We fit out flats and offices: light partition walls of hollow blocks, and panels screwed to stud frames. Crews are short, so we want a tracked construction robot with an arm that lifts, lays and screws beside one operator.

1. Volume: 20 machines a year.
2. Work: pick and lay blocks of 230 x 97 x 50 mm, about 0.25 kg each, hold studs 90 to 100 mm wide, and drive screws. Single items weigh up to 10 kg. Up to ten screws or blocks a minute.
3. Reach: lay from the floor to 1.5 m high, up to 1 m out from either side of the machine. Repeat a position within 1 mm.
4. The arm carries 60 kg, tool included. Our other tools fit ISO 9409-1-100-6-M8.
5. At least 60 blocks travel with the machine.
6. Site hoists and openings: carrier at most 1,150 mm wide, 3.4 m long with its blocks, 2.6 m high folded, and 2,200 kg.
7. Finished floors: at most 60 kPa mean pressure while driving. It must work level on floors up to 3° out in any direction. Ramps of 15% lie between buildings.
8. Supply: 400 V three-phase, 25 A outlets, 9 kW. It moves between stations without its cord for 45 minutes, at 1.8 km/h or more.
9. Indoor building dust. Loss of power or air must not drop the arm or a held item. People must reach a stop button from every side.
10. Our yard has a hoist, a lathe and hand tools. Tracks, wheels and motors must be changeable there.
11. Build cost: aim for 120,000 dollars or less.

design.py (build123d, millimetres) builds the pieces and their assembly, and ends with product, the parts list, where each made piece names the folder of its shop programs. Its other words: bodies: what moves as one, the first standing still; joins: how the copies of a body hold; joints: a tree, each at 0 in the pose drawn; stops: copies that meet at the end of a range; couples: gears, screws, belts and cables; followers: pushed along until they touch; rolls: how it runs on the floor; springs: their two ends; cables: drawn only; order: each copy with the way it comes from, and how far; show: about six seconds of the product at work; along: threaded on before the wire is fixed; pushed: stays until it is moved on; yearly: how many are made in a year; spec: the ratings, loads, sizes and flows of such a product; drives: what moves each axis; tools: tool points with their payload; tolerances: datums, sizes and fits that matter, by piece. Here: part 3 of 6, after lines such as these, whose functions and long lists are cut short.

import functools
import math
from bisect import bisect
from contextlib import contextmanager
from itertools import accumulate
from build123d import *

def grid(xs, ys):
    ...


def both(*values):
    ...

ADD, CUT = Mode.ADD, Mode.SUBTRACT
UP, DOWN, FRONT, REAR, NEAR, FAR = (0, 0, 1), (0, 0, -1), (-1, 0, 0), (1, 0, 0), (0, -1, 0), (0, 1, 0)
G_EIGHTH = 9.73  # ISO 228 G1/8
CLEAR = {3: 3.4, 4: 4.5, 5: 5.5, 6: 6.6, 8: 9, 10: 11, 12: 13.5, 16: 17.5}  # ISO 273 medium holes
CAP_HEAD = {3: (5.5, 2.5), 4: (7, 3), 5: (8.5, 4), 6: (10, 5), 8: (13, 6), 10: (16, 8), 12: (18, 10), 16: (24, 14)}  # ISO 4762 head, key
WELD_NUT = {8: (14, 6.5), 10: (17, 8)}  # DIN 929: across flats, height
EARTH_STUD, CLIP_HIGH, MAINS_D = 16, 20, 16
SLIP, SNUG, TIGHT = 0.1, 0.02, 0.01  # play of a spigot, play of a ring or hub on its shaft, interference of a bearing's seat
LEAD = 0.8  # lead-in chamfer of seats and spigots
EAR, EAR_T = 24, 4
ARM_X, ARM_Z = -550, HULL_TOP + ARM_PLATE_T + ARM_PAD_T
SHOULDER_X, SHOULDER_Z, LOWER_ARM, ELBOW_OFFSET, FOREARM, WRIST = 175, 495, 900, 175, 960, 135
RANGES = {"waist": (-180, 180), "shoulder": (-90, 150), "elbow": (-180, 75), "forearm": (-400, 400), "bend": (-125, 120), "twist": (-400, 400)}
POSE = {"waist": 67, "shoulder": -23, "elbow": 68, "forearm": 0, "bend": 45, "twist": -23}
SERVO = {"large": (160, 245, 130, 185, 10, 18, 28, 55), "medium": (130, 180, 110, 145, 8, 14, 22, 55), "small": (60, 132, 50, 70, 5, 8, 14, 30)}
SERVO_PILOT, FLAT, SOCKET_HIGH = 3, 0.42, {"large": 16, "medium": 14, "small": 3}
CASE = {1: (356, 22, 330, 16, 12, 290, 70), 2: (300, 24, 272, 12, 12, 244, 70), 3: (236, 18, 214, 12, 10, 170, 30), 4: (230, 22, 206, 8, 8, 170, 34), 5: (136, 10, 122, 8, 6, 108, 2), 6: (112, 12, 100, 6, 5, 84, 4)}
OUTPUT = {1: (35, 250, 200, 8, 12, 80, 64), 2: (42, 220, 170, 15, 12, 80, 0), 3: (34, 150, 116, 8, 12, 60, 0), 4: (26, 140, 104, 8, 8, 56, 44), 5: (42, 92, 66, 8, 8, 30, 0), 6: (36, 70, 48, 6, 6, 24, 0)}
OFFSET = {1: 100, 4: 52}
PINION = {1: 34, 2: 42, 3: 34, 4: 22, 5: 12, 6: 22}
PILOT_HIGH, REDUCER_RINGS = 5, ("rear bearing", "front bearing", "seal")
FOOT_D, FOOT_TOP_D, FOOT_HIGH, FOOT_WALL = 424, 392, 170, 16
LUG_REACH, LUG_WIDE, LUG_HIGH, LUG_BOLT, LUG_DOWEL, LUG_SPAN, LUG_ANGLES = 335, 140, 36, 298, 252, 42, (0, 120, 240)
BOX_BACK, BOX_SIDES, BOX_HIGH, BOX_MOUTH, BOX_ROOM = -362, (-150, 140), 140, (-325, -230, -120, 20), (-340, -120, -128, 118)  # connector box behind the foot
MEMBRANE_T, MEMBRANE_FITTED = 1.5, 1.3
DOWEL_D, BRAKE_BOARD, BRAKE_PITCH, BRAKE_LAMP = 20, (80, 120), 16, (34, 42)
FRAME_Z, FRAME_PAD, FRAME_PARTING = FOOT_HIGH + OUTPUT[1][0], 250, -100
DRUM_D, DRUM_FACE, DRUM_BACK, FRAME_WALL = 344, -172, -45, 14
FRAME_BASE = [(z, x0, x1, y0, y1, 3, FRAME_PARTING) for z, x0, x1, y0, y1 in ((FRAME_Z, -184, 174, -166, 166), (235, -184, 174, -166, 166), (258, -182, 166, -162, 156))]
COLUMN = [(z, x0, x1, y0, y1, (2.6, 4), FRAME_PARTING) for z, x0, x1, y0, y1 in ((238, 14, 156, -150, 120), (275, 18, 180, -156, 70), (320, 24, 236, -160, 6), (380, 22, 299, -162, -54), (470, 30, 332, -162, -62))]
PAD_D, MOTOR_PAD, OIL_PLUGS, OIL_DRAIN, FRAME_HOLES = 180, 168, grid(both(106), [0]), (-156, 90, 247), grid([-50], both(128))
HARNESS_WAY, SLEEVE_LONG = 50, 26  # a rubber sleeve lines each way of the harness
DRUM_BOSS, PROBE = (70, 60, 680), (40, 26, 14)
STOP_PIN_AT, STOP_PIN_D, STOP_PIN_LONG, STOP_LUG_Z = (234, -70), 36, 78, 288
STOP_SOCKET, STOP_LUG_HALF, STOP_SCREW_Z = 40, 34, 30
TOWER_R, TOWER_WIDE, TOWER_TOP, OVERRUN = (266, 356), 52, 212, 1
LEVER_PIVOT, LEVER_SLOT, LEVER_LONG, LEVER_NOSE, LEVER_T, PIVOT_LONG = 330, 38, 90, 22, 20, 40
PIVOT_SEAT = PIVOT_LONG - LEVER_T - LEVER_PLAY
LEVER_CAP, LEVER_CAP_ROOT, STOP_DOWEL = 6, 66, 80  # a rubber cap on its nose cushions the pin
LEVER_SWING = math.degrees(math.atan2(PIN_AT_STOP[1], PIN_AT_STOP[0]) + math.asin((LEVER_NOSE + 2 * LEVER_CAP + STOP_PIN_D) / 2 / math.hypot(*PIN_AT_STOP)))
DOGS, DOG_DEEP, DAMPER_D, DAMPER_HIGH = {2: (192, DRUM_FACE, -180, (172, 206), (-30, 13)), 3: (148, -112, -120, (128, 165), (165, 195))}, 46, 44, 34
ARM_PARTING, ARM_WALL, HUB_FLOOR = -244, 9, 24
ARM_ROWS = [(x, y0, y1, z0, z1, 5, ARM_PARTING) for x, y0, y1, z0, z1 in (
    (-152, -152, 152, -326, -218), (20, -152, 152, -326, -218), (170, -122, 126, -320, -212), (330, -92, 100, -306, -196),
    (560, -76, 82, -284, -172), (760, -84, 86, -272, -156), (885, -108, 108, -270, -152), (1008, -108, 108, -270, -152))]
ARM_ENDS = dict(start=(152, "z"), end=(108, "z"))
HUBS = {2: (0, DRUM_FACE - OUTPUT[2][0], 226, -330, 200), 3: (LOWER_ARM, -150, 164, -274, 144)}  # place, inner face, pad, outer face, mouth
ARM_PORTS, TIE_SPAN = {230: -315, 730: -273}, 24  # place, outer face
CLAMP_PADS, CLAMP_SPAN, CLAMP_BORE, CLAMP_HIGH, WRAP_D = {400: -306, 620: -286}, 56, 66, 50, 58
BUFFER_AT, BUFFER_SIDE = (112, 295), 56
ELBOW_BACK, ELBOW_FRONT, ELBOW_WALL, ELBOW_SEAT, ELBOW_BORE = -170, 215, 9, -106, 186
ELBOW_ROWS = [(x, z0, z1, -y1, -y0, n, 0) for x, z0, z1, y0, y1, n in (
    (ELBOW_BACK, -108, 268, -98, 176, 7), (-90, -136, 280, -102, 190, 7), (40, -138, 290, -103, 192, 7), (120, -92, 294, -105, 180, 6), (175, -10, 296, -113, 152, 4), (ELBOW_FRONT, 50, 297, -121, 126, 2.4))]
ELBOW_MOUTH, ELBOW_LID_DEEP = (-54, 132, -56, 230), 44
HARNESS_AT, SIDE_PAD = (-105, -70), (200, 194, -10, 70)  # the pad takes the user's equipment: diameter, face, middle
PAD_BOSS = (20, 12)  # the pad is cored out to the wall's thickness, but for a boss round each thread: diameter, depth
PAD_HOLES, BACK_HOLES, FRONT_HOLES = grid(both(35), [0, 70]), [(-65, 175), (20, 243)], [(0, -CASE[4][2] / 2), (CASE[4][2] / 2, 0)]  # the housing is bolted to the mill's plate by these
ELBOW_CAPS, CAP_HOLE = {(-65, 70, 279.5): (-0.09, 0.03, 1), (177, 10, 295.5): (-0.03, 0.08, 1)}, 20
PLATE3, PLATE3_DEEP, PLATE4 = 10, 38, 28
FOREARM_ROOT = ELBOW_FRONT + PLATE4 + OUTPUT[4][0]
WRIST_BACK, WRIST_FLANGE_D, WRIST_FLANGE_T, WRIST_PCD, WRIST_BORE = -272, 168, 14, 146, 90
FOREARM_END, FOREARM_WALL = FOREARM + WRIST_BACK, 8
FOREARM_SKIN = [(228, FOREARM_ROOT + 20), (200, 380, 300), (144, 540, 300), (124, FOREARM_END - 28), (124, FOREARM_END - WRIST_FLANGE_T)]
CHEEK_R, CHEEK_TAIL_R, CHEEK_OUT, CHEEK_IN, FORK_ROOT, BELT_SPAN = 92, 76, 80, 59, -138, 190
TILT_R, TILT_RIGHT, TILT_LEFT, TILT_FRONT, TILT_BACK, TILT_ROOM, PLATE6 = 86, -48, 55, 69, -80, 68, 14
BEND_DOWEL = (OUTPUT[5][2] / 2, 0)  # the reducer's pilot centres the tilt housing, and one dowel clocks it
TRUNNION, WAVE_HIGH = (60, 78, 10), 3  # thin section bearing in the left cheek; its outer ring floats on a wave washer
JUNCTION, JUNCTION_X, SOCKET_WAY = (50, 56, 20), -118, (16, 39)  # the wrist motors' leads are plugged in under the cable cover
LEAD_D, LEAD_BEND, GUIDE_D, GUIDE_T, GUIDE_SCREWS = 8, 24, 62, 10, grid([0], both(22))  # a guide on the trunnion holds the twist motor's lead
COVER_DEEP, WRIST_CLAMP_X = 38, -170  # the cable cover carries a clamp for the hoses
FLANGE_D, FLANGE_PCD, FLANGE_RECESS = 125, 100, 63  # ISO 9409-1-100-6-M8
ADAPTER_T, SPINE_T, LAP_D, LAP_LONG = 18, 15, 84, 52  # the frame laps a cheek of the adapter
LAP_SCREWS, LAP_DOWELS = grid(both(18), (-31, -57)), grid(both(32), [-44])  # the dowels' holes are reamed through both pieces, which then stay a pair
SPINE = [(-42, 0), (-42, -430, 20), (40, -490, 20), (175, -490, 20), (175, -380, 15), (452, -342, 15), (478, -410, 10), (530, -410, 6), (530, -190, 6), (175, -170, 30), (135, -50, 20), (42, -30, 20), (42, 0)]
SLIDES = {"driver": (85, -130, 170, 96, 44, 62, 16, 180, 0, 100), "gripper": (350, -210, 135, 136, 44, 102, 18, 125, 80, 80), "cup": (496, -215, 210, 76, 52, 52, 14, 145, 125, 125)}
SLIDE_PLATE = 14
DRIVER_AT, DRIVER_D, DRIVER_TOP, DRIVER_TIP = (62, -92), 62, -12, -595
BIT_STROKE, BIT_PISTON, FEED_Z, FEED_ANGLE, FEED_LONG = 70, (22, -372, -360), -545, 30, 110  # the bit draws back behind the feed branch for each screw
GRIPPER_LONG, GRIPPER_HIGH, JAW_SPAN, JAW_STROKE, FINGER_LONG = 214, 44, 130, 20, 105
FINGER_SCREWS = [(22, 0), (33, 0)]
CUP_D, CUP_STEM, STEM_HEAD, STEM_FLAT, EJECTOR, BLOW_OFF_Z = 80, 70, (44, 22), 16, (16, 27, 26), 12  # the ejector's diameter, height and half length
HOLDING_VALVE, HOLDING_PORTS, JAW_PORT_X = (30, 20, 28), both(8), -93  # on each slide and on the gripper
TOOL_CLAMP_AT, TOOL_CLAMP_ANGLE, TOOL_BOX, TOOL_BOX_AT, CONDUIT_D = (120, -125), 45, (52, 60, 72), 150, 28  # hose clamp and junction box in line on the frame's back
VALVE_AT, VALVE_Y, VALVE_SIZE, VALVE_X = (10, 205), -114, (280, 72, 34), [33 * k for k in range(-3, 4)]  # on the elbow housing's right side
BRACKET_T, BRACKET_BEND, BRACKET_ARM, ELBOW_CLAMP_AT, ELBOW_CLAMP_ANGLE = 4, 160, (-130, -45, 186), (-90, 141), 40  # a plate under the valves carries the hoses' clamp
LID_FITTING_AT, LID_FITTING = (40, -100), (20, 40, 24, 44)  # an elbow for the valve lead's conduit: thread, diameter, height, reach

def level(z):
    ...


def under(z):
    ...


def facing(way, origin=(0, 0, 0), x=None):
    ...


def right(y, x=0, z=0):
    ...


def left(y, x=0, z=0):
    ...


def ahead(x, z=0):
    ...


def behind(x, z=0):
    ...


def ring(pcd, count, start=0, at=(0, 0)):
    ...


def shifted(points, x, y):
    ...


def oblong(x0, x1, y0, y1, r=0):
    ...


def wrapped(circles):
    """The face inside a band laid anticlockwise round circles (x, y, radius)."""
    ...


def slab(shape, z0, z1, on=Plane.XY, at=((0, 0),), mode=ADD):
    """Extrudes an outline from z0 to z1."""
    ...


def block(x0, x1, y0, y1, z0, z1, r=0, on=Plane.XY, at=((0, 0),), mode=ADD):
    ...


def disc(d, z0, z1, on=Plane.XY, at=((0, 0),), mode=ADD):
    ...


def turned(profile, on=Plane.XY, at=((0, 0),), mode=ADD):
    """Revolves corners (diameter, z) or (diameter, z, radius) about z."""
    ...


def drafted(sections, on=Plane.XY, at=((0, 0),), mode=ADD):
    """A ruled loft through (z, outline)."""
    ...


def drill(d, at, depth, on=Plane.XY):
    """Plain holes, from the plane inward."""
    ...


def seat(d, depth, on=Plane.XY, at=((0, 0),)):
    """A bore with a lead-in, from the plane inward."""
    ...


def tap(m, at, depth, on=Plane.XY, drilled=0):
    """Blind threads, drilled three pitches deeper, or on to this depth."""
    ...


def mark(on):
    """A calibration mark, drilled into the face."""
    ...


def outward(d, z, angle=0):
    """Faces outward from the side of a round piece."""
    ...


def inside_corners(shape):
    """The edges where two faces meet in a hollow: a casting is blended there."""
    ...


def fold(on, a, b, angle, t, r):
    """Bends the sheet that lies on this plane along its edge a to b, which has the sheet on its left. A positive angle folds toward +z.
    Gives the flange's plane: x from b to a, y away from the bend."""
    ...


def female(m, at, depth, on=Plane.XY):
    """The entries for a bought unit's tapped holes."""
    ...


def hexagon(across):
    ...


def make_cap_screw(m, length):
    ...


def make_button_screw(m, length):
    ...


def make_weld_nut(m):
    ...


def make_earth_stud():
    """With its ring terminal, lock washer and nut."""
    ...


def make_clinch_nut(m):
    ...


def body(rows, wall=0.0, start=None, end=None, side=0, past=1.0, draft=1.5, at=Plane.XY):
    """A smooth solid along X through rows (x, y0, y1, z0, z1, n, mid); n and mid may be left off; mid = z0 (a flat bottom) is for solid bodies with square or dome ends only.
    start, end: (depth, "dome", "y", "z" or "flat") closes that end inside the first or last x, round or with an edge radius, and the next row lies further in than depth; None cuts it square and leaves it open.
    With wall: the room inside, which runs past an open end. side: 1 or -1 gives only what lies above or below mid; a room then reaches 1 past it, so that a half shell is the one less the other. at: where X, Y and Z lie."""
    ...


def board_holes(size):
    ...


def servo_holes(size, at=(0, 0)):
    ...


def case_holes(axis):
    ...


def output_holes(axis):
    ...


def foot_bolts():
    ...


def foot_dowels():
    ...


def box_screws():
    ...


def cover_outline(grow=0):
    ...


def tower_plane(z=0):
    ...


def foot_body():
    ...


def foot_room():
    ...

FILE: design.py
def make_foot():
    tower = tower_plane(TOWER_TOP)
    with BuildPart() as foot:
        add(foot_body())
        add(foot_room(), mode=CUT)
        seat(CASE[1][5], 45, level(FOOT_HIGH))
        tap(CASE[1][4], case_holes(1), 22, level(FOOT_HIGH))
        drill(CLEAR[16], foot_bolts(), LUG_HIGH, level(LUG_HIGH))
        drill(30, foot_bolts(), 2, level(LUG_HIGH))
        tap(5, box_screws(), 12, level(BOX_HIGH))
        drill(DOWEL_D, foot_dowels(), LUG_HIGH, level(LUG_HIGH))
        drill(DOWEL_D, [(LEVER_PIVOT, 0)], PIVOT_SEAT, tower)
        tap(16, [(LEVER_PIVOT, 0)], 26, tower.offset(-PIVOT_SEAT))
        drill(DOWEL_D, [(LEVER_PIVOT - LEVER_SLOT, 0)], STOP_DOWEL - LEVER_T, tower)
    return foot.part


def make_stop_lever():
    """On its pivot, x toward the waist. The dowel's slot ends its swing."""
    lobes, nose = [(*ring(2 * LEVER_SLOT, 1, angle)[0], 26) for angle in (-LEVER_SWING, 0, LEVER_SWING)], LEVER_NOSE / 2
    with BuildPart() as lever:
        slab(wrapped([(0, 0, 26), *lobes]), 0, LEVER_T)
        block(0, LEVER_LONG + nose, -nose, nose, 0, LEVER_T, nose)
        drill(DOWEL_D + 0.3, [(0, 0)], LEVER_T, level(LEVER_T))
        with BuildSketch():
            SlotArc(Edge.make_circle(LEVER_SLOT, start_angle=-LEVER_SWING, end_angle=LEVER_SWING), DOWEL_D + 0.3)
        extrude(amount=LEVER_T, mode=CUT)
    return lever.part


def make_lever_cap():
    with BuildPart() as cap:
        for half, mode in ((LEVER_NOSE / 2 + LEVER_CAP, ADD), (LEVER_NOSE / 2, CUT)):
            block(LEVER_CAP_ROOT, LEVER_LONG, -half, half, 0, LEVER_T, mode=mode)
            disc(2 * half, 0, LEVER_T, at=[(LEVER_LONG, 0)], mode=mode)
    return cap.part


def box_middle():
    return sum(BOX_MOUTH[:2]) / 2, sum(BOX_MOUTH[2:]) / 2


def make_foot_cover():
    """Carries the brake release board. The buttons lie sunk under the membrane, and a fingertip presses them through these holes."""
    x, y = box_middle()
    with BuildPart() as cover:
        slab(cover_outline(), 0, 3)
        drill(CLEAR[5], box_screws(), 3, level(3))
        drill(3, shifted(board_holes(BRAKE_BOARD), x, y), 3, level(3))
        drill(13, [(x, y + BRAKE_PITCH * (k - 2.5)) for k in range(6)], 3, level(3))
        drill(7, [(x - BRAKE_LAMP[0], y - BRAKE_LAMP[1])], 3, level(3))
    return cover.part


def make_membrane():
    """Seals the box's rim, the buttons' holes and the board's posts; the lamp shines through it."""
    with BuildPart() as membrane:
        slab(cover_outline(), -MEMBRANE_T, 0)
        drill(CLEAR[5], box_screws(), MEMBRANE_T)
        drill(CLEAR[3], shifted(board_holes(BRAKE_BOARD), *box_middle()), MEMBRANE_T)
    return membrane.part


def damper_places(axis):
    """On the frame's or the elbow housing's right side, from the joint's axis."""
    (orbit, *_, (back, front)), (low, high) = DOGS[axis], RANGES["shoulder"] if axis == 2 else [-end for end in RANGES["elbow"][::-1]]
    half = math.degrees(math.asin(DAMPER_D / 2 / orbit))
    return [ring(2 * orbit, 1, 90 - angle)[0] for angle in (back + low - half, front + high + half)]


def dog_outline(axis, grow):
    orbit, _, _, (r0, r1), (back, front) = DOGS[axis]
    more = math.degrees(grow / orbit)
    return [(*ring(2 * r, 1, angle - 90)[0], 4) for r, angle in ((r0 - grow, back - more), (r1 + grow, back - more), (r1 + grow, front + more), (r0 - grow, front + more))]


def make_damper():
    with BuildPart() as damper:
        turned([(CLEAR[16], 0), (DAMPER_D, 0), (DAMPER_D, DAMPER_HIGH, 2), (26, DAMPER_HIGH), (26, DAMPER_HIGH - 16), (CLEAR[16], DAMPER_HIGH - 16)])
    return damper.part


UPRIGHT = Plane((0, 0, 0), UP, FAR)  # lofts that rise along z and are drawn from the mould along y

@functools.cache
def frame_body():
    x, y = STOP_PIN_AT
    with BuildPart() as frame:
        add(body(FRAME_BASE, at=UPRIGHT))
        slab([(-200, FRAME_PAD + 3), (FRAME_PARTING, FRAME_PAD + 6), (200, FRAME_PAD - 1), (200, 300), (-200, 300)], -250, 250, ahead(0), mode=CUT)
        add(body(COLUMN, at=UPRIGHT))
        turned([(0, DRUM_FACE), (DRUM_D - 40, DRUM_FACE), (DRUM_D - 6, DRUM_FACE + 10, 10), (DRUM_D, FRAME_PARTING), (DRUM_D - 8, DRUM_BACK - 14, 28), (240, DRUM_BACK - 6), (0, DRUM_BACK - 6)], left(0, SHOULDER_X, SHOULDER_Z))
        drafted([(y, oblong(*both(MOTOR_PAD / 2 + grow), *both(MOTOR_PAD / 2 + grow), 16)) for y, grow in ((DRUM_BACK - 7, 1), (DRUM_BACK, 0))], left(0, SHOULDER_X, SHOULDER_Z))
        drafted([(at, oblong(150, x + STOP_LUG_HALF + grow, -STOP_LUG_Z - 48 - grow, grow - STOP_LUG_Z, 6)) for at, grow in ((FRAME_PARTING - 20, 1), (FRAME_PARTING, 3), (y + STOP_LUG_HALF, 1))], left(0))
        drafted([(FRAME_PARTING + s * DRUM_BOSS[1] / 2, oblong(*both(DRUM_BOSS[0] / 2 - abs(s)), SHOULDER_Z - DRUM_BOSS[2] + abs(s), 24 - DRUM_D / 2, 4)) for s in (-1, 0, 1)], left(0, SHOULDER_X, SHOULDER_Z))
        turned([(0, 0), (DAMPER_D + 4, 0), (DAMPER_D + 8, DRUM_FACE - FRAME_PARTING), (0, DRUM_FACE - FRAME_PARTING)], right(DRUM_FACE, SHOULDER_X, SHOULDER_Z), damper_places(2))
    return frame.part


@functools.cache
def frame_room():
    seat_d, pilot = CASE[2][5] - 8, SERVO["large"][2] - 8
    with BuildPart() as room:
        turned([(0, DRUM_FACE), (seat_d, DRUM_FACE), (seat_d, DRUM_FACE + 36), (DRUM_D - 2 * FRAME_WALL - 6, DRUM_FACE + 40, 10), (DRUM_D - 2 * FRAME_WALL - 6, DRUM_BACK - 32, 14), (pilot, DRUM_BACK - 26), (pilot, DRUM_BACK), (0, DRUM_BACK)],
               left(0, SHOULDER_X, SHOULDER_Z))
        drafted([(243, oblong(46, 135, -132, 75, 24)), (280, oblong(44, 152, -134, 34, 24)), (330, oblong(54, 212, -138, -42, 30)), (400, oblong(70, 268, -132, -88, 20))])
    return room.part


def stop_screw_face():
    return facing(REAR, (STOP_PIN_AT[0] + STOP_LUG_HALF, STOP_PIN_AT[1], STOP_LUG_Z + STOP_SCREW_Z))


def make_probe():
    long, wide, high = PROBE
    with BuildPart() as probe:
        block(*both(long / 2), *both(wide / 2), 0, high, 3)
    return probe.part


def make_turning_frame():
    face, back = right(DRUM_FACE, SHOULDER_X, SHOULDER_Z), left(DRUM_BACK, SHOULDER_X, SHOULDER_Z)
    with BuildPart() as frame:
        add(frame_body())
        add(frame_room(), mode=CUT)
        # waist reducer, harness and waist motor
        seat(OUTPUT[1][5], PILOT_HIGH + 1, under(FRAME_Z))
        disc(PAD_D, FRAME_PAD, FRAME_PAD + 10, at=[(-OFFSET[1], 0)], mode=CUT)
        drill(HARNESS_WAY, [(0, 0)], 90, under(FRAME_Z))
        drill(PINION[1] + 2, [(-OFFSET[1], 0)], FRAME_PAD - FRAME_Z, under(FRAME_Z))
        tap(OUTPUT[1][4], output_holes(1), 24, under(FRAME_Z))
        seat(SERVO["medium"][2], SERVO_PILOT + 1, level(FRAME_PAD), [(-OFFSET[1], 0)])
        tap(8, servo_holes("medium", (-OFFSET[1], 0)), 18, level(FRAME_PAD))
        # shoulder reducer and motor
        seat(CASE[2][5], 42, face)
        tap(CASE[2][4], case_holes(2), 24, face)
        seat(SERVO["large"][2], 30, back)
        tap(10, servo_holes("large"), 19, back)
        drill(8, OIL_PLUGS, 32, back)  # the plugs are set in thread sealant
        disc(16, 0, 12, right(*OIL_DRAIN), mode=CUT)
        drill(8, [(0, 0)], 26, right(*OIL_DRAIN))
        tap(16, damper_places(2), 26, face)
        mark(ahead(168, FRAME_Z + 11))
        drill(CLEAR[8], FRAME_HOLES, 60, under(FRAME_Z))  # for the transport bracket
        disc(STOP_PIN_D, STOP_LUG_Z - 5, STOP_LUG_Z + STOP_SOCKET, at=[STOP_PIN_AT], mode=CUT)
        disc(16, 0, 5, stop_screw_face(), mode=CUT)
        drill(8, [(0, 0)], STOP_LUG_HALF, stop_screw_face())
    return frame.part


def clamp_screws():
    return grid([0], both(CLAMP_SPAN / 2))


def make_conduit_clamp():
    with BuildPart() as clamp:
        block(*both(16), *both(CLAMP_SPAN / 2 + 9), 0, 6, 6)
        block(*both(16), *both(15), 6, CLAMP_HIGH)
        disc(CLAMP_BORE + 14, -15, 15, right(0, 0, CLAMP_HIGH))
        disc(CLAMP_BORE, -15, 15, right(0, 0, CLAMP_HIGH), mode=CUT)
        drill(CLEAR[6], clamp_screws(), 6, level(6))
    return clamp.part


def make_buffer():
    with BuildPart() as buffer:
        block(*both(BUFFER_SIDE / 2), *both(BUFFER_SIDE / 2), 0, 10, 5)
        drill(CLEAR[8], [(0, 0)], 10, level(10))
        drill(20, [(0, 0)], 4, level(10))
    return buffer.part


def hub_screws(axis):
    return ring(HUBS[axis][4] + 20, 4, 45)


@functools.cache
def lower_arm_body():
    with BuildPart() as arm:
        add(body(ARM_ROWS, at=UPRIGHT, **ARM_ENDS))
        for z, inner, pad, outer, mouth in HUBS.values():
            turned([(0, inner), (pad, inner), (pad + 6, inner - 28), (0, inner - 28)], left(0, 0, z))
            turned([(0, outer), (mouth + 40, outer), (mouth + 44, outer + 26), (0, outer + 26)], left(0, 0, z))
        for z, y in CLAMP_PADS.items():
            drafted([(0, oblong(*both(18), *both(CLAMP_SPAN / 2 + 12), 10)), (-17, oblong(*both(22), *both(CLAMP_SPAN / 2 + 16), 14))], right(y, 0, z))
        x, z = BUFFER_AT
        drafted([(ARM_PARTING + s * 29, oblong(x - 26, x - abs(s), *both(31 - abs(s)), 3)) for s in (-1, 0, 1)], left(0, 0, z))
        fillet(inside_corners(arm.part), 3)
        for axis, (_, _, y, *_) in DOGS.items():
            drafted([(y - DOG_DEEP, dog_outline(axis, 0.8)), (y, dog_outline(axis, -1))], left(0, 0, HUBS[axis][0]))
    return arm.part


@functools.cache
def lower_arm_room():
    with BuildPart() as room:
        add(body(ARM_ROWS, ARM_WALL, at=UPRIGHT, **ARM_ENDS))
        for axis, (z, inner, pad, outer, mouth) in HUBS.items():
            disc(pad + 4, inner - HUB_FLOOR - 3, inner, left(0, 0, z), mode=CUT)
            disc(OUTPUT[axis][5] - 8, inner - HUB_FLOOR - 6, inner, left(0, 0, z))
            disc(mouth + 38, outer, outer + 24, left(0, 0, z), mode=CUT)
            disc(mouth, outer, outer + 30, left(0, 0, z))
        for z, y in ARM_PORTS.items():
            disc(HARNESS_WAY, y - 4, ARM_PARTING, left(0, 0, z))
        for z, y in CLAMP_PADS.items():
            block(*both(16), *both(CLAMP_SPAN / 2 + 12), -22, 0, 10, right(y, 0, z), mode=CUT)
    return room.part


def make_lower_arm():
    with BuildPart() as arm:
        add(lower_arm_body())
        add(lower_arm_room(), mode=CUT)
        for axis, (z, inner, pad, outer, mouth) in HUBS.items():
            seat(OUTPUT[axis][5], HUB_FLOOR + 4, left(inner, 0, z))
            drill(CLEAR[12], output_holes(axis), HUB_FLOOR + 4, left(inner, 0, z))
            drill(20, output_holes(axis), 4, right(inner - HUB_FLOOR - 4, 0, z))
            tap(5, hub_screws(axis), 12, right(outer, 0, z))
        for z, y in CLAMP_PADS.items():
            tap(6, clamp_screws(), 13, right(y, 0, z))
        for z in ARM_PORTS:
            disc(CLEAR[6], ARM_PARTING, 0, left(0, 0, z), grid(both(TIE_SPAN / 2), [0]), CUT)  # a tie through these holds the harness; it is not drawn
        drill(8, [(ARM_PARTING, 0)], 24, ahead(*BUFFER_AT))
        for at in ((149, -234, 0), (96, -170, LOWER_ARM)):
            mark(facing(REAR, at))
    return arm.part


def make_hub_cover(axis):
    with BuildPart() as cover:
        disc(HUBS[axis][4] + 38, 0, 3)
        drill(CLEAR[5], hub_screws(axis), 3, level(3))
    return cover.part


ALONG = Plane((0, 0, 0), REAR, NEAR)  # lofts that run along x and are drawn from the mould along y


def lid_screws():
    y0, y1, z0, z1 = ELBOW_MOUTH
    return grid((y0 - 13, y1 + 13), (-10, -140))


@functools.cache
def elbow_body():
    with BuildPart() as housing:
        add(body(ELBOW_ROWS, draft=2.5, at=ALONG))
        turned([(0, 0), (30, 0), (38, -22), (0, -22)], right(VALVE_Y, *VALVE_AT), valve_screws())
        turned([(0, 0), (SIDE_PAD[0], 0), (SIDE_PAD[0] + 12, -14), (0, -14)], left(*SIDE_PAD[1:]))
        turned([(0, ELBOW_SEAT), (CASE[3][0] + 4, ELBOW_SEAT), (CASE[3][0] + 10, ELBOW_SEAT + 50), (0, ELBOW_SEAT + 50)], left(0))
        fillet(inside_corners(housing.part), 3)
        turned([(0, 0), (DAMPER_D + 2, 0), (DAMPER_D + 6, -26), (0, -26)], right(DOGS[3][1]), damper_places(3))
    return housing.part


@functools.cache
def elbow_room():
    y0, y1, z0, z1 = ELBOW_MOUTH
    with BuildPart() as room:
        add(body(ELBOW_ROWS, ELBOW_WALL, draft=2.5, at=ALONG))
        block(ELBOW_BACK - 5, ELBOW_BACK + 22, -200, 200, -200, 350, mode=CUT)
        block(ELBOW_FRONT - 26, ELBOW_FRONT + 5, -200, 200, -200, 350, mode=CUT)
        disc(CASE[3][0] + 28, ELBOW_SEAT - 60, ELBOW_SEAT + 28, left(0), mode=CUT)
        disc(DAMPER_D, -46, 0, right(DOGS[3][1]), damper_places(3), CUT)
        block(y0, y1, z0, z1, 0, 24, 40, ahead(ELBOW_BACK))
        disc(ELBOW_BORE - 8, -28, 0, ahead(ELBOW_FRONT, ELBOW_OFFSET))
        disc(ELBOW_BORE - 8, ELBOW_SEAT, ELBOW_SEAT + 30, left(0))
        turned([(0, 0), (SIDE_PAD[0] - 10, 0, 3), (SIDE_PAD[0] + 2, -14), (0, -14)], left(*SIDE_PAD[1:]).offset(-ELBOW_WALL))
        disc(PAD_BOSS[0], -PAD_BOSS[1], 0, left(*SIDE_PAD[1:]), PAD_HOLES, CUT)
    return room.part


def make_elbow_housing():
    with BuildPart() as housing:
        add(elbow_body())
        add(elbow_room(), mode=CUT)
        seat(ELBOW_BORE, 29, right(ELBOW_SEAT))
        tap(CASE[3][4], case_holes(3), 19, right(ELBOW_SEAT))
        seat(ELBOW_BORE, 27, ahead(ELBOW_FRONT, ELBOW_OFFSET))
        tap(8, ring(CASE[4][2], 8), 18, ahead(ELBOW_FRONT, ELBOW_OFFSET))
        drill(6.8, FRONT_HOLES, 26, ahead(ELBOW_FRONT, ELBOW_OFFSET))
        drill(6.8, BACK_HOLES, 22, ahead(ELBOW_BACK + 22))
        drill(8, PAD_HOLES, 16, left(*SIDE_PAD[1:]))
        tap(6, lid_screws(), 14, behind(ELBOW_BACK))
        tap(6, valve_screws(), 11, right(VALVE_Y, *VALVE_AT))
        tap(16, damper_places(3), 28, right(DOGS[3][1]))
        drill(HARNESS_WAY, [HARNESS_AT], 40, under(-140))
        for at, way in ELBOW_CAPS.items():
            disc(CAP_HOLE, -12, 2, Plane(at, z_dir=way), mode=CUT)
    return housing.part


def lid_outline(inset):
    y0, y1, z0, z1 = ELBOW_MOUTH
    return oblong(y0 - 30 + inset, y1 + 30 - inset, -z1 - 30 + inset, -z0 + 30 - inset, 76 - inset)


def elbow_cover_body():
    with BuildPart() as cover:
        drafted([(0, lid_outline(0)), (10, lid_outline(1))])
        drafted([(10, lid_outline(26)), (ELBOW_LID_DEEP - 8, lid_outline(30)), (ELBOW_LID_DEEP, lid_outline(40))])
        drafted([(0, lid_outline(31)), (ELBOW_LID_DEEP - 11, lid_outline(35)), (ELBOW_LID_DEEP - 5, lid_outline(43))], mode=CUT)
        fillet(inside_corners(cover.part), 3)
    return cover.part


def make_elbow_cover():
    with BuildPart() as cover:
        add(elbow_cover_body())
        drill(CLEAR[6], lid_screws(), 10, level(10))
        drill(LID_FITTING[0] + 0.5, [LID_FITTING_AT], 10, level(ELBOW_LID_DEEP))
    return cover.part


def make_conduit_elbow():
    """z = 0 on the cover; the conduit is pushed in from +x."""
    thread, d, high, reach = LID_FITTING
    with BuildPart() as elbow:
        turned([(0, -12), (thread, -12), (thread, 0), (d - 4, 0), (d - 4, high), (0, high)])
        turned([(0, -d / 2), (d, -d / 2, 12), (d, reach), (0, reach)], ahead(0, high))
        drill(32, [(0, 0)], 20, ahead(reach, high))
        disc(14, 0, reach, ahead(0, high), mode=CUT)
        disc(14, -12, high + 7, mode=CUT)
    return elbow.part


def make_elbow_motor_plate():
    """z = 0 under the reducer's flange."""
    d, _, _, _, m, spigot, back = CASE[3]
    bottom, cup = -PLATE3 - PLATE3_DEEP, ELBOW_BORE - SLIP
    with BuildPart() as plate:
        turned([(0, 0), (d, 0), (d, -PLATE3), (cup, -PLATE3), (cup, bottom + LEAD), (cup - 2 * LEAD, bottom), (0, bottom)])
        seat(spigot, back + 2)
        seat(SERVO["medium"][2], 20, under(bottom))
        drill(CLEAR[m], case_holes(3), PLATE3)
        drill(8, servo_holes("medium"), 16, under(bottom))
    return plate.part


def roll_screws():
    """The motor takes the room of two."""
    return [p for p in output_holes(4) if p[0] < OFFSET[4] / 2]


def make_roll_motor_plate():
    """z = 0 on the housing's front."""
    spigot, motor = ELBOW_BORE - SLIP, (OFFSET[4], 0)
    with BuildPart() as plate:
        turned([(0, -6), (spigot - 2 * LEAD, -6), (spigot, LEAD - 6), (spigot, 0), (CASE[4][0] + 4, 0), (CASE[4][0], PLATE4), (0, PLATE4)])
        seat(OUTPUT[4][5], PILOT_HIGH + 1, level(PLATE4))
        drill(OUTPUT[4][6], [(0, 0)], PLATE4 + 6, level(PLATE4))
        drill(CLEAR[8], ring(CASE[4][2], 8), PLATE4, level(PLATE4))
        drill(15, ring(CASE[4][2], 8), 11, level(PLATE4))
        drill(CLEAR[8], roll_screws(), PLATE4 + 6, level(PLATE4))
        seat(SERVO["small"][2], SERVO_PILOT + 1, under(-6), [motor])
        drill(PINION[4] + 2, [motor], PLATE4 + 6, under(-6))
        tap(5, servo_holes("small", motor), 11, under(-6))
        mark(outward(CASE[4][0] + 2, PLATE4 / 2, 180))
    return plate.part


@functools.cache
def forearm_body():
    with BuildPart() as arm:
        turned([(0, FOREARM_ROOT), (CASE[4][0], FOREARM_ROOT), *FOREARM_SKIN, (WRIST_FLANGE_D, FOREARM_END - WRIST_FLANGE_T), (WRIST_FLANGE_D, FOREARM_END), (0, FOREARM_END)])
    return arm.part


@functools.cache
def forearm_room():
    with BuildPart() as room:
        turned([(0, FOREARM_ROOT), (CASE[4][5] - 6, FOREARM_ROOT), (CASE[4][5] - 6, FOREARM_ROOT + 40), *[(p[0] - 2 * FOREARM_WALL, *p[1:]) for p in FOREARM_SKIN[1:3]],
                (FOREARM_SKIN[3][0] - 2 * FOREARM_WALL, FOREARM_END - 40), (WRIST_BORE - 6, FOREARM_END - 16), (WRIST_BORE - 6, FOREARM_END), (0, FOREARM_END)])
    return room.part


def make_forearm():
    """Along z."""
    with BuildPart() as arm:
        add(forearm_body())
        add(forearm_room(), mode=CUT)
        seat(CASE[4][5], CASE[4][6] + 4, under(FOREARM_ROOT))
        seat(WRIST_BORE, 24, level(FOREARM_END))
        tap(8, case_holes(4), 20, under(FOREARM_ROOT))
        drill(CLEAR[8], ring(WRIST_PCD, 8, 22.5), 16, level(FOREARM_END))
    return arm.part


def drop(inset):
    """The wrist's side outline."""
    return wrapped([(0, 0, CHEEK_R - inset), (-BELT_SPAN, 0, CHEEK_TAIL_R - inset)])


def cover_screws():
    return [(CHEEK_R - 9, 0), *grid([-100], both(75)), *grid([-BELT_SPAN - 48], both(48))]


def junction_screws():
    return grid([JUNCTION_X], both(JUNCTION[1] / 2 - 5))


def make_junction():
    long, wide, high = JUNCTION
    with BuildPart() as junction:
        block(JUNCTION_X - long / 2, JUNCTION_X + long / 2, *both(wide / 2), 0, high, 3)
        drill(CLEAR[4], junction_screws(), high, level(high))
        drill(8, junction_screws(), 6, level(high))
    return junction.part


def motor_plate_screws():
    return grid([-BELT_SPAN], both(43))


@functools.cache
def wrist_body():
    with BuildPart() as wrist:
        drafted([(-CHEEK_OUT, drop(0)), (12 - CHEEK_OUT, drop(-3)), (CHEEK_OUT - 12, drop(-3)), (CHEEK_OUT, drop(0))], Plane.XZ)
        turned([(0, 0), (WRIST_FLANGE_D, 0), (WRIST_FLANGE_D, 24, 6), (140, 70), (0, 70)], ahead(WRIST_BACK))
        block(WRIST_BACK, 0, CHEEK_OUT, 100, -100, 100, mode=CUT)
        block(WRIST_BACK, 0, -100, -CHEEK_OUT, -100, 100, mode=CUT)
        drafted([(z, oblong(FORK_ROOT - abs(z) / 30, 150, *both(CHEEK_IN + abs(z) / 40), 8)) for z in (-100, 0, 100)], mode=CUT)
    return wrist.part


@functools.cache
def wrist_room():
    with BuildPart() as room:
        block(-BELT_SPAN - 46, -BELT_SPAN + 40, -34, 34, -CHEEK_OUT, CHEEK_OUT, 10, Plane.XZ)
        block(-BELT_SPAN - 50, -BELT_SPAN + 43, -54, 54, 22 - CHEEK_OUT, CHEEK_OUT - 22, 30, Plane.XZ)
        disc(64, -6, 60, ahead(WRIST_BACK))
    return room.part


def make_wrist_housing():
    """Origin at the wrist centre."""
    spigot = WRIST_BORE - SLIP
    with BuildPart() as wrist:
        add(wrist_body())
        turned([(0, -6), (spigot - 2 * LEAD, -6), (spigot, LEAD - 6), (spigot, 0), (0, 0)], ahead(WRIST_BACK))
        add(wrist_room(), mode=CUT)
        tap(8, ring(WRIST_PCD, 8, 22.5), 18, behind(WRIST_BACK))
        seat(CASE[5][5], 26, right(-CHEEK_OUT))
        tap(CASE[5][4], case_holes(5), 12, right(-CHEEK_OUT))
        tap(5, motor_plate_screws(), 12, right(-CHEEK_OUT))
        seat(TRUNNION[1] + SNUG, 4 + TRUNNION[2] + WAVE_HIGH, left(CHEEK_OUT))
        drill(TRUNNION[1] - 8, [(0, 0)], 26, left(CHEEK_OUT))
        tap(4, junction_screws(), 9, left(CHEEK_OUT))
        mark(facing(UP, (0, 14 - CHEEK_OUT, CHEEK_R + 3)))
        for side in (right(-CHEEK_OUT), left(CHEEK_OUT)):
            tap(4, cover_screws(), 10, side)
    return wrist.part


def wrist_cover_body(kind):
    deep = COVER_DEEP
    with BuildPart() as cover:
        drafted([(0, drop(0)), (8, drop(0.5))])
        drafted([(8, drop(16.5)), (deep - 6, drop(19)), (deep, drop(27))])
        turned([(0, deep - 2), (72, deep - 2), (84, deep), (0, deep)], mode=CUT)
        drafted([(0, drop(22)), (deep - 11, drop(23.5)), (deep - 6, drop(30))], mode=CUT)
        if kind == "cable":
            drafted([(deep - z, oblong(*both(CLAMP_SPAN / 2 + side), *both(side), side - 1)) for z, side in ((14, 8), (5, 10))], at=[(WRIST_CLAMP_X, 0)])
        fillet(inside_corners(cover.part), 2)
    return cover.part


def make_wrist_cover(kind):
    with BuildPart() as cover:
        add(wrist_cover_body(kind))
        drill(CLEAR[4], cover_screws(), 8, level(8))
        if kind == "cable":
            drill(6, grid([WRIST_CLAMP_X + x for x in both(CLAMP_SPAN / 2)], [0]), 14, level(COVER_DEEP))
    return cover.part


def make_bend_motor_plate():
    with BuildPart() as plate:
        slab([(-32, -32, 6), (-11, -50, 6), (11, -50, 6), (32, -32, 6), (32, 32, 6), (11, 50, 6), (-11, 50, 6), (-32, 32, 6)], 0, 6)
        drill(SERVO["small"][2] + 0.4, [(0, 0)], 6, level(6))
        drill(5, servo_holes("small"), 6, level(6))
        block(-5, 5, -2.75, 2.75, 0, 6, 2.75, at=shifted(motor_plate_screws(), BELT_SPAN, 0), mode=CUT)  # slots that tension the belt
    return plate.part


def tilt_cap_screws():
    return grid(both(20), both(42))


@functools.cache
def tilt_body():
    with BuildPart() as tilt:
        turned([(0, TILT_RIGHT), (2 * TILT_R - 6, TILT_RIGHT, 4), (2 * TILT_R, 0), (2 * TILT_R - 6, TILT_LEFT, 4), (0, TILT_LEFT)], left(0))
        drafted([(y, oblong(TILT_BACK, -30, *both(54 - abs(y) / 20), 3)) for y in (-42, 0, 42)], left(0))
        block(TILT_FRONT, 100, -100, 100, -100, 100, mode=CUT)
        block(-100, TILT_BACK, -100, 100, -100, 100, mode=CUT)
        turned([(0, 0), (CASE[6][0], 0), (CASE[6][0], -10), (CASE[6][0] - 20, -14), (0, -14)], ahead(TILT_FRONT))
        block(-100, 100, TILT_RIGHT, TILT_LEFT, -100, 100, mode=Mode.INTERSECT)
    return tilt.part


@functools.cache
def tilt_room():
    half = TILT_ROOM / 2
    with BuildPart() as room:
        block(-half, half, -half, half, TILT_BACK, TILT_FRONT, 14, ahead(0))
        block(0, SOCKET_WAY[1], *both(SOCKET_WAY[0] / 2), 0, TILT_FRONT, 3, ahead(0))  # clears the motor's socket
        disc(2 * TILT_R - 44, 14 + TILT_RIGHT, TILT_LEFT - 16, left(0), [(-4, 0)])
    return room.part


def make_tilt_housing():
    with BuildPart() as tilt:
        add(tilt_body())
        add(tilt_room(), mode=CUT)
        seat(CASE[6][5], 5, ahead(TILT_FRONT))
        tap(CASE[6][4], case_holes(6), 10, ahead(TILT_FRONT))
        seat(OUTPUT[5][5], 15, right(TILT_RIGHT))
        drill(OUTPUT[5][4], output_holes(5), 15, right(TILT_RIGHT))
        drill(8, [BEND_DOWEL], 15, right(TILT_RIGHT))
        mark(facing(UP, (0, TILT_RIGHT + 10, TILT_R - 2.5)))
        seat(30, 22, left(TILT_LEFT))
        drill(5, ring(44, 4, 45), 22, left(TILT_LEFT))
        tap(4, tilt_cap_screws(), 9, behind(TILT_BACK))
    return tilt.part


def make_tilt_cap():
    with BuildPart() as cap:
        block(-40, 40, -50, 50, 0, 3, 12)
        drill(CLEAR[4], tilt_cap_screws(), 3, level(3))
    return cap.part


def make_trunnion():
    """z = 0 on the tilt housing."""
    d, top = TRUNNION[0] + TIGHT, CHEEK_OUT - TILT_LEFT
    with BuildPart() as trunnion:
        turned([(22, -5), (30 - 2 * LEAD, -5), (30 - SLIP, LEAD - 5), (30 - SLIP, 0), (d - 2 * LEAD, 0), (d, LEAD), (d, top - 4), (d + 5, top - 4), (d + 5, top), (22, top, 6)])
        drill(CLEAR[5], ring(44, 4, 45), top, level(top))
        tap(4, GUIDE_SCREWS, 8, level(top))
    return trunnion.part


def make_lead_guide():
    """It fits over the trunnion's screw heads, and pinches the lead in its slot."""
    half, rim = LEAD_D / 2 - 0.2, GUIDE_D / 2
    with BuildPart() as guide:
        disc(GUIDE_D, 0, GUIDE_T)
        slab([(-half, -half, half), (rim - 6, -half, 8), (rim + 2, -half - 3), (rim + 2, half + 3), (rim - 6, half, 8), (-half, half, half)], 0, GUIDE_T, mode=CUT)
        drill(CAP_HEAD[5][0] + 1, ring(44, 4, 45), GUIDE_T, level(GUIDE_T))
        drill(CLEAR[4], GUIDE_SCREWS, GUIDE_T, level(GUIDE_T))
    return guide.part


def make_twist_motor_plate():
    """z = 0 under the reducer's flange."""
    d, _, _, _, m, spigot, back = CASE[6]
    with BuildPart() as plate:
        turned([(0, 0), (d, 0), (d, -PLATE6), (spigot - SLIP, -PLATE6), (spigot - SLIP, LEAD - PLATE6 - 4), (spigot - 2 * LEAD, -PLATE6 - 4), (0, -PLATE6 - 4)])
        seat(spigot, back + 1)
        seat(SERVO["small"][2], PLATE6, under(-PLATE6 - 4))
        drill(CLEAR[m], case_holes(6), PLATE6)
        drill(5, servo_holes("small"), PLATE6, under(-PLATE6 - 4))
    return plate.part


def make_tool_flange():
    """z = 0 on the reducer's output."""
    t = WRIST - TILT_FRONT - PLATE6 - OUTPUT[6][0]
    with BuildPart() as tool_flange:
        turned([(0, 0), (FLANGE_D - 2, 0), (FLANGE_D, 1), (FLANGE_D, t - 1), (FLANGE_D - 2, t), (0, t)])
        seat(FLANGE_RECESS, 6, level(t))
        drill(11, output_holes(6), t - 4, level(t))
        drill(8, ring(FLANGE_PCD, 1, 30), t, level(t))  # dowel
        seat(OUTPUT[6][5], t, under(0))
        drill(CLEAR[6], output_holes(6), t, level(t))
        drill(8, ring(FLANGE_PCD, 6), t, level(t))
        mark(outward(FLANGE_D, t / 2))
    return tool_flange.part


def make_stop_pin():
    """z = 0 under its lug. A screw in the cross hole keeps it in the socket."""
    d = STOP_PIN_D - SLIP
    with BuildPart() as pin:
        turned([(0, -STOP_SOCKET), (d - 2, -STOP_SOCKET), (d, 1 - STOP_SOCKET), (d, STOP_PIN_LONG - 2), (d - 4, STOP_PIN_LONG), (0, STOP_PIN_LONG)])
        drill(CLEAR[8], [(0, 0)], STOP_PIN_D, ahead(STOP_PIN_D / 2, -STOP_SCREW_Z))
    return pin.part


# ---- Tool
def slide_y(kind):
    return -SPINE_T / 2 - SLIDES[kind][4] / 2


def slide_end(kind):
    _, top, long, *_, reach, _, _ = SLIDES[kind]
    return top - long - reach - SLIDE_PLATE


def slide_screws(kind):
    x, top, long, wide, _, span, *_ = SLIDES[kind]
    return grid((x - span / 4, x + span / 4) if wide > 100 else (x,), (top - 12, top - long + 12))


def slide_plate_holes(kind):
    x, *_, span, _, _, _, _ = SLIDES[kind]
    return grid((x - span / 4, x + span / 4), [slide_y(kind)])


def make_tool_adapter():
    pilot, end, cheek = FLANGE_RECESS - SLIP, -ADAPTER_T - LAP_LONG, right(SPINE_T / 2)
    with BuildPart() as adapter:
        turned([(0, end), (LAP_D - 2, end), (LAP_D, end + 1), (LAP_D, -ADAPTER_T), (FLANGE_D - 2, -ADAPTER_T), (FLANGE_D, 1 - ADAPTER_T), (FLANGE_D, 0), (pilot, 0), (pilot, 3 - LEAD), (pilot - 2 * LEAD, 3), (0, 3)])
        block(-LAP_D, LAP_D, -LAP_D, SPINE_T / 2, end, -ADAPTER_T, mode=CUT)
        drill(CLEAR[8], ring(FLANGE_PCD, 6, 30), ADAPTER_T)
        drill(8, ring(FLANGE_PCD, 1, 60), ADAPTER_T)  # dowel
        drill(10, LAP_SCREWS, LAP_D / 2, cheek)
        drill(8, LAP_DOWELS, LAP_D / 2, cheek)
    return adapter.part


def tool_clamp_face(along=0):
    """On the frame's back, y the way that the hoses run."""
    return Plane(left(SPINE_T / 2, *TOOL_CLAMP_AT).location * Rot(0, 0, -TOOL_CLAMP_ANGLE) * Pos(0, along))


def tool_box_screws():
    return grid(both(TOOL_BOX[0] / 2 + 10), [0])


def make_tool_junction():
    """The conduit is pushed into its socket from -y."""
    wide, long, high = TOOL_BOX
    with BuildPart() as box:
        block(*both(wide / 2), *both(long / 2), 0, high, 6)
        block(*both(wide / 2 + 18), *both(10), 0, EAR_T, 4)
        disc(CONDUIT_D + 8, 0, 22, right(-long / 2, 0, CLAMP_HIGH))
        disc(CONDUIT_D, 0, 22, right(-long / 2, 0, CLAMP_HIGH), mode=CUT)
        drill(CLEAR[6], tool_box_screws(), EAR_T, level(EAR_T))
    return box.part


def make_tool_frame():
    with BuildPart() as frame:
        slab(shifted(SPINE, 0, -ADAPTER_T), *both(SPINE_T / 2), Plane.XZ)
        drill(CLEAR[10], LAP_SCREWS, SPINE_T, right(-SPINE_T / 2))
        drill(8, LAP_DOWELS, SPINE_T, right(-SPINE_T / 2))
        drill(CLEAR[6], [p for kind in SLIDES for p in slide_screws(kind)], SPINE_T, right(-SPINE_T / 2))
        drill(40, [(225, -290), (-2, -200), (-2, -330)], SPINE_T, right(-SPINE_T / 2))
        drill(6, clamp_screws(), SPINE_T, tool_clamp_face())
        drill(6, tool_box_screws(), SPINE_T, tool_clamp_face(TOOL_BOX_AT))
    return frame.part


def make_slide_body(kind):
    x, top, long, wide, thick, span, rod, _, _, stroke = SLIDES[kind]
    middle = (x, slide_y(kind))
    with BuildPart() as case:
        block(*both(wide / 2), *both(thick / 2), top - long, top, 4, at=[middle])
        drill(rod + 0.1, shifted(grid(both(span / 2), [0]), *middle), long, level(top))
        turned([(0, top - long), (12.1, top - long), (12.1, top - long + 20), (25.1, top - long + 20), (25.1, top - long + 32 + stroke), (0, top - long + 32 + stroke)], at=[middle], mode=CUT)
        drill(6, [(u, -v) for u, v in slide_screws(kind)], 12, left(-SPINE_T / 2))
        drill(G_EIGHTH, [middle], 8, level(top))
    return case.part


def make_holding_valve():
    """z = 0 on the cylinder, to which its hollow screw leads both lines. Each check opens only while the other line has pressure."""
    long, wide, high = HOLDING_VALVE
    with BuildPart() as valve:
        disc(G_EIGHTH, -6, 0)
        block(*both(long / 2), *both(wide / 2), 0, high - 10, 2)
        disc(13, high - 10, high, at=grid(HOLDING_PORTS, [0]))
        drill(8, grid(HOLDING_PORTS, [0]), 10, level(high))
    return valve.part


def make_slide_rods(kind):
    x, top, long, wide, thick, span, rod, _, out, stroke = SLIDES[kind]
    middle, end, piston = (x, slide_y(kind)), slide_end(kind), top - long + 20 + stroke - out
    with BuildPart() as rods:
        block(*both(wide / 2), *both(thick / 2 - 3), end, end + SLIDE_PLATE, 4, at=[middle])
        disc(rod, end + SLIDE_PLATE, piston + 50, at=shifted(grid(both(span / 2), [0]), *middle))
        turned([(0, end + SLIDE_PLATE), (12, end + SLIDE_PLATE), (12, piston), (25, piston), (25, piston + 12), (0, piston + 12)], at=[middle])
        drill(6, [(u, -v) for u, v in slide_plate_holes(kind)], SLIDE_PLATE - 2, under(end))
    return rods.part


def driver_screws():
    return ring(46, 2, 0, DRIVER_AT)


def make_driver_bracket():
    """The nose and its feed branch lie in the open slot."""
    (x, *_), (u, v), end = SLIDES["driver"], DRIVER_AT, slide_end("driver")
    with BuildPart() as bracket:
        slab([(x + 48, -12, 6), (x - 56, -12, 6), (x - 56, v - 30, 12), (u + 36, v - 30, 12), (x + 48, -55, 10)], end - 10, end)
        drill(CLEAR[6], slide_plate_holes("driver") + driver_screws(), 10, level(end))
        block(*both(14.25), -60, 14.25, end - 10, end, 14.25, at=[DRIVER_AT], mode=CUT)
    return bracket.part


def bit_chamber():
    """The cylinder of the bit's stroke, which runs from the nose into the motor's hollow spindle."""
    d, low, high = BIT_PISTON
    turned([(0, low - 6.1), (14.1, low - 6.1), (14.1, low), (d + 0.1, low), (d + 0.1, high + BIT_STROKE), (16.1, high + BIT_STROKE), (16.1, high + BIT_STROKE + 31), (0, high + BIT_STROKE + 31)], at=[DRIVER_AT], mode=CUT)

def feed_branch():
    return Plane(Pos(*DRIVER_AT, FEED_Z) * Rot(FEED_ANGLE, 0, 0))


def make_driver_motor():
    with BuildPart() as motor:
        turned([(0, -318), (DRIVER_D - 6, -318), (DRIVER_D, -290), (DRIVER_D, -50), (DRIVER_D - 16, DRIVER_TOP, 10), (0, DRIVER_TOP)], at=[DRIVER_AT])
        bit_chamber()
    return motor.part


def make_driver_nose():
    """The sprung jaws that hold the screw in its mouth are drawn as part of it."""
    end = slide_end("driver")
    with BuildPart() as nose:
        turned([(0, DRIVER_TIP + 12), (14, DRIVER_TIP + 12), (28, DRIVER_TIP + 50), (28, end), (58, end), (58, end + 14), (26, end + 18), (26, -390), (44, -380), (44, -345), (56, -340), (56, -318), (0, -318)], at=[DRIVER_AT])
        disc(16, 0, FEED_LONG, feed_branch())
        disc(8.4, 0, FEED_LONG, feed_branch(), mode=CUT)
        disc(8.6, DRIVER_TIP, FEED_Z + 20, at=[DRIVER_AT], mode=CUT)
        disc(8.1, FEED_Z, -318, at=[DRIVER_AT], mode=CUT)
        bit_chamber()
        drill(6, [(u, -v) for u, v in driver_screws()], 12, under(end))
    return nose.part


def make_driver_piston():
    d, low, high = BIT_PISTON
    with BuildPart() as piston:
        turned([(8.1, low), (d, low), (d, high), (8.1, high)], at=[DRIVER_AT])
    return piston.part


def make_driver_bit():
    """It turns in the piston, between two collars."""
    _, low, high = BIT_PISTON
    with BuildPart() as bit:
        turned([(0, DRIVER_TIP), (3, DRIVER_TIP), (8, DRIVER_TIP + 8), (8, low - 6), (14, low - 6), (14, low - 0.1), (8, low - 0.1), (8, high + 0.1), (16, high + 0.1), (16, high + 30), (0, high + 30)], at=[DRIVER_AT])
    return bit.part


def make_gripper_body():
    """z = 0 under the slide's plate; a T-slot guides the jaws."""
    holes = shifted(slide_plate_holes("gripper"), -SLIDES["gripper"][0], -slide_y("gripper"))
    with BuildPart() as case:
        block(*both(GRIPPER_LONG / 2), *both(26), -GRIPPER_HIGH, 0, 4)
        for side in (1, -1):
            ends = sorted((side * (JAW_SPAN / 2 - JAW_STROKE), side * (JAW_SPAN / 2 + 38)))
            block(*ends, *both(18.1), 7.9 - GRIPPER_HIGH, 20.1 - GRIPPER_HIGH, mode=CUT)
            block(*ends, *both(12.1), -GRIPPER_HIGH, 8 - GRIPPER_HIGH, mode=CUT)
        drill(CLEAR[6], holes, GRIPPER_HIGH)
        drill(G_EIGHTH, [(JAW_PORT_X, 0)], 8)
    return case.part


def make_gripper_jaw():
    x = JAW_SPAN / 2
    with BuildPart() as jaw:
        block(x, x + 38, *both(18), 8 - GRIPPER_HIGH, 20 - GRIPPER_HIGH)
        block(x, x + 38, *both(12), -6 - GRIPPER_HIGH, 8 - GRIPPER_HIGH)
        drill(6, shifted(FINGER_SCREWS, x, 0), 14, under(-6 - GRIPPER_HIGH))
    return jaw.part


def make_finger():
    """z = 0 under the jaw; x = 0 is its gripping side."""
    with BuildPart() as finger:
        slab([(0, 0), (0, -FINGER_LONG), (5, -FINGER_LONG), (10, -30), (10, -10, 6.5), (41, -10), (41, 0)], *both(20), Plane.XZ)
        drill(CLEAR[6], FINGER_SCREWS, 10)
    return finger.part


def make_finger_pad():
    with BuildPart() as pad:
        block(*both(20), 0, 50, 0, 3, 3)
    return pad.part


def stem_port():
    return left(STEM_FLAT, 0, -STEM_HEAD[1] / 2)


def make_cup_stem():
    """z = 0 under the slide's plate. The ejector draws the air up its bore and out of the port in its head."""
    d, high = STEM_HEAD
    with BuildPart() as stem:
        turned([(0, 0), (d, 0), (d, -high), (15, -high), (15, -CUP_STEM), (0, -CUP_STEM)])
        block(-d, d, STEM_FLAT, d, -high, 0, mode=CUT)
        drill(CLEAR[6], grid(both(SLIDES["cup"][5] / 4), [0]), high)
        tap(10, [(0, 0)], 14, under(-CUP_STEM), CUP_STEM - 6)
        tap(G_EIGHTH, [(0, 0)], 8, stem_port(), STEM_FLAT - 1)
    return stem.part


def make_ejector():
    """z = 0 on its port. Air enters the nozzle at +x, and leaves through the silencer at -x.
    Under the nozzle's check valve, the blow-off line enters at +x through a check valve of its own, and the vacuum switch sits at -x."""
    d, high, half = EJECTOR
    with BuildPart() as ejector:
        disc(G_EIGHTH, -6, 0)
        slab(hexagon(13), 0, 5)
        block(*both(10), *both(7), 5, high, 2)
        disc(d, -half, half, ahead(0, high))
        disc(13, 0, half, ahead(0, BLOW_OFF_Z))
        block(-half, -9, *both(6), BLOW_OFF_Z - 6, BLOW_OFF_Z + 6, 1)
        turned([(0, -half), (6, -half), (2, 2), (0.7, 4), (0.7, 7), (8, 8), (8, half), (0, half)], ahead(0, high), mode=CUT)
        turned([(0, -12), (3, -12), (3, 12), (8, 14), (8, half), (0, half)], ahead(0, BLOW_OFF_Z), mode=CUT)
        disc(5, -6, high, mode=CUT)
    return ejector.part


def make_suction_cup():
    with BuildPart() as cup:
        turned([(4, 10), (10, 10), (10, 0), (26, 0), (26, -10), (58, -14), (CUP_D, -30), (CUP_D - 5, -30), (54, -19), (4, -19)])
    return cup.part


def valve_screws():
    return grid(both(VALVE_SIZE[0] / 2 - 12), [0])


def make_valve_block():
    long, wide, high = VALVE_SIZE
    with BuildPart() as valves:
        block(*both(long / 2), *both(wide / 2), 0, 12, 3)
        block(-15, 15, *both(wide / 2 - 2), 12, high, 2, at=grid(VALVE_X, [0]))
        disc(13, wide / 2 - 2, wide / 2 + 12, left(0, 0, 22), grid([x + s for x in VALVE_X for s in both(8)], [0]))
        drill(CLEAR[6], valve_screws(), 12, level(12))
    return valves.part


def elbow_clamp_face():
    """On the bracket's arm, y the way that the hoses run."""
    return Plane(facing(REAR, (BRACKET_BEND + 2 * BRACKET_T, *ELBOW_CLAMP_AT)).location * Rot(0, 0, 180 - ELBOW_CLAMP_ANGLE))


def make_hose_bracket():
    """z = 0 on the housing's two bosses."""
    (long, wide, _), (low, high, reach), t = VALVE_SIZE, BRACKET_ARM, BRACKET_T
    with BuildPart() as bracket:
        slab([(-long / 2, wide / 2, 6), (-long / 2, -wide / 2, 6), (108, -wide / 2, 10), (108, low, 8), (BRACKET_BEND, low), (BRACKET_BEND, high), (long / 2, high + 20, 10), (long / 2, wide / 2, 6)], 0, t)
        slab([(0, 0), (high - low, 0), (high - low, reach - 2 * t, 12), (0, reach - 2 * t, 12)], 0, t, fold(Plane.XY, (BRACKET_BEND, low), (BRACKET_BEND, high), 90, t, t))
        drill(CLEAR[6], valve_screws(), t, level(t))
        drill(6, clamp_screws(), t, elbow_clamp_face())
    return bracket.part


FOOT = Pos(ARM_X, 0, ARM_Z) * Rot(0, 0, 180)
WAIST = FOOT * Rot(0, 0, POSE["waist"])
SHOULDER = WAIST * Pos(SHOULDER_X, 0, SHOULDER_Z) * Rot(0, POSE["shoulder"], 0)
ELBOW = SHOULDER * Pos(0, 0, LOWER_ARM) * Rot(0, POSE["elbow"], 0)
ROLL = ELBOW * Pos(0, 0, ELBOW_OFFSET) * Rot(POSE["forearm"], 0, 0)
FORK = ROLL * Pos(FOREARM, 0, 0)
BEND = FORK * Rot(0, POSE["bend"], 0)
TWIST = BEND * Pos(WRIST, 0, 0) * Rot(POSE["twist"], 0, 0)

TOOL = TWIST * Rot(0, -90, 0)


# ---- Pieces, their places, and the order of assembly
PIECES, SHAPES, PLACES, PORTS, BODIES = {}, {}, {}, {}, {"carrier": []}
JOINS, JOINTS, COUPLES, DRIVES, STOPS, CABLES, STEPS = [], [], [], [], [], [], [[]]
HOME = Location()
WHITE, BLACK, GREY, ALU, ZINC, BLUE = "#e9e9e4 paint", "black paint", "#b4b6bc paint", "aluminium", "zinc steel", "#1f62c4 plastic"
S355, DC01, A356, IRON, AL6061, AL5052, C45 = "structural steel S355", "steel DC01", "aluminium A356", "ductile iron", "aluminium 6061-T6", "aluminium 5052-H32", "steel C45"


def made(name, shape, material, finish, **more):
    PIECES[name], SHAPES[name] = {"folder": name.lower().replace(" ", "_"), "material": material, "finish": finish, **more}, shape


def bought(name, shape, sold_as, grams=None, finish=None, material=None, **more):
    given = {"grams": grams, "finish": finish, "material": material}
    PIECES[name], SHAPES[name] = {"bought": sold_as, **{k: v for k, v in given.items() if v}, **more}, shape


def at_face(frame, plane):
    return frame * plane.location


def spot(place, x=0, y=0, z=0):
    return tuple(round(v, 3) for v in (place * Pos(x, y, z)).position)


def heading(place, way=UP):
    return tuple(round(v, 6) for v in (place * Pos(*way)).position - place.position)


def copy(piece, place, body="carrier"):
    PLACES.setdefault(piece, []).append(place.location if isinstance(place, Plane) else place)
    name = f"{piece}-{len(PLACES[piece])}"
    BODIES.setdefault(body, []).append(name)
    return name


def way_in(way, travel):
    """way: a direction, or a list of moves from the place outward."""
    return {"path": way} if isinstance(way, list) else {"from": way, "travel": travel}


def step(names, way, travel):
    STEPS[-1].append({"put": list(names), **(way_in(way, travel) if STEPS[-1] else {})})


def join(name, others, how):
    JOINS.extend([name, other, how] for other in ([others] if isinstance(others, str) else others))


def put(piece, place, way=None, travel=100, body="carrier", **joins):
    """One copy in one step; it comes along its own z unless a way is given."""
    name = copy(piece, place, body)
    step([name], way or heading(PLACES[piece][-1]), travel)
    for how, others in joins.items():
        join(name, others, how)
    return name


def unit(parts, place, way=None, travel=100):
    """The parts (piece, body, and a place if it has one of its own) of one bought unit, in one step."""
    names = [copy(piece, own[0] if own else place, body) for piece, body, *own in parts]
    step(names, way or heading(place), travel)
    return names


def screws(m, length, place, at, body="carrier", button=False, then=(), aside=0):
    """Screws with their heads on the place's xy plane. then: the rest of their way out; aside: each comes radially from so far."""
    piece, place = f"{'Button' if button else 'Cap'} screw M{m}x{length}", place.location if isinstance(place, Plane) else place
    bought(piece, lambda: (make_button_screw if button else make_cap_screw)(m, length), f"ISO{7380 if button else 4762} M{m}x{length}")
    names, out = [copy(piece, place * Pos(*p), body) for p in at], heading(place, (0, 0, length + 2))
    if aside:
        for name, p in zip(names, at):
            step([name], [out, heading(place, Vector(p).normalized() * aside)], 0)
    else:
        step(names, [out, *then] if then else heading(place), length + 2)
    return names


def clinch_nuts(m, place, at, sheet):
    """Pressed into the sheet's face that is the place's xy plane."""
    piece, place = f"Clinch nut M{m}", place.location if isinstance(place, Plane) else place
    bought(piece, lambda: make_clinch_nut(m), f"CLINCH M{m}")
    names = [copy(piece, place * Pos(*p)) for p in at]
    step(names, heading(place), 8)
    join(sheet, names, "press")


def weld_nuts(m, place, at, sheet):
    """On the face that is the place's xy plane."""
    piece, place = f"Weld nut M{m}", place.location if isinstance(place, Plane) else place
    bought(piece, lambda: make_weld_nut(m), f"weld nut DIN 929 M{m}", m - 3, ZINC, "steel", threads=female(m, [(0, 0)], WELD_NUT[m][1], level(WELD_NUT[m][1])))
    names = [copy(piece, place * Pos(*p)) for p in at]
    step(names, heading(place), 10)
    join(sheet, names, "weld")


def earth_stud(name, plane, sheet, body="carrier", then=()):
    bought("Earth stud", make_earth_stud, "weld-on earth stud M6 x 16, with ring terminal, lock washer and nut", 14, ZINC, "steel")
    put("Earth stud", plane, [heading(plane.location, (0, 0, 60)), *then], body=body, weld=sheet)
    PORTS[name] = (body, plane.location * Pos(0, 0, EARTH_STUD))


@contextmanager
def group(name, way, travel):
    STEPS.append([])
    yield
    steps = STEPS.pop()
    STEPS[-1] += [{"group": name, "steps": steps}, {"put": ["@" + name], **way_in(way, travel)}]
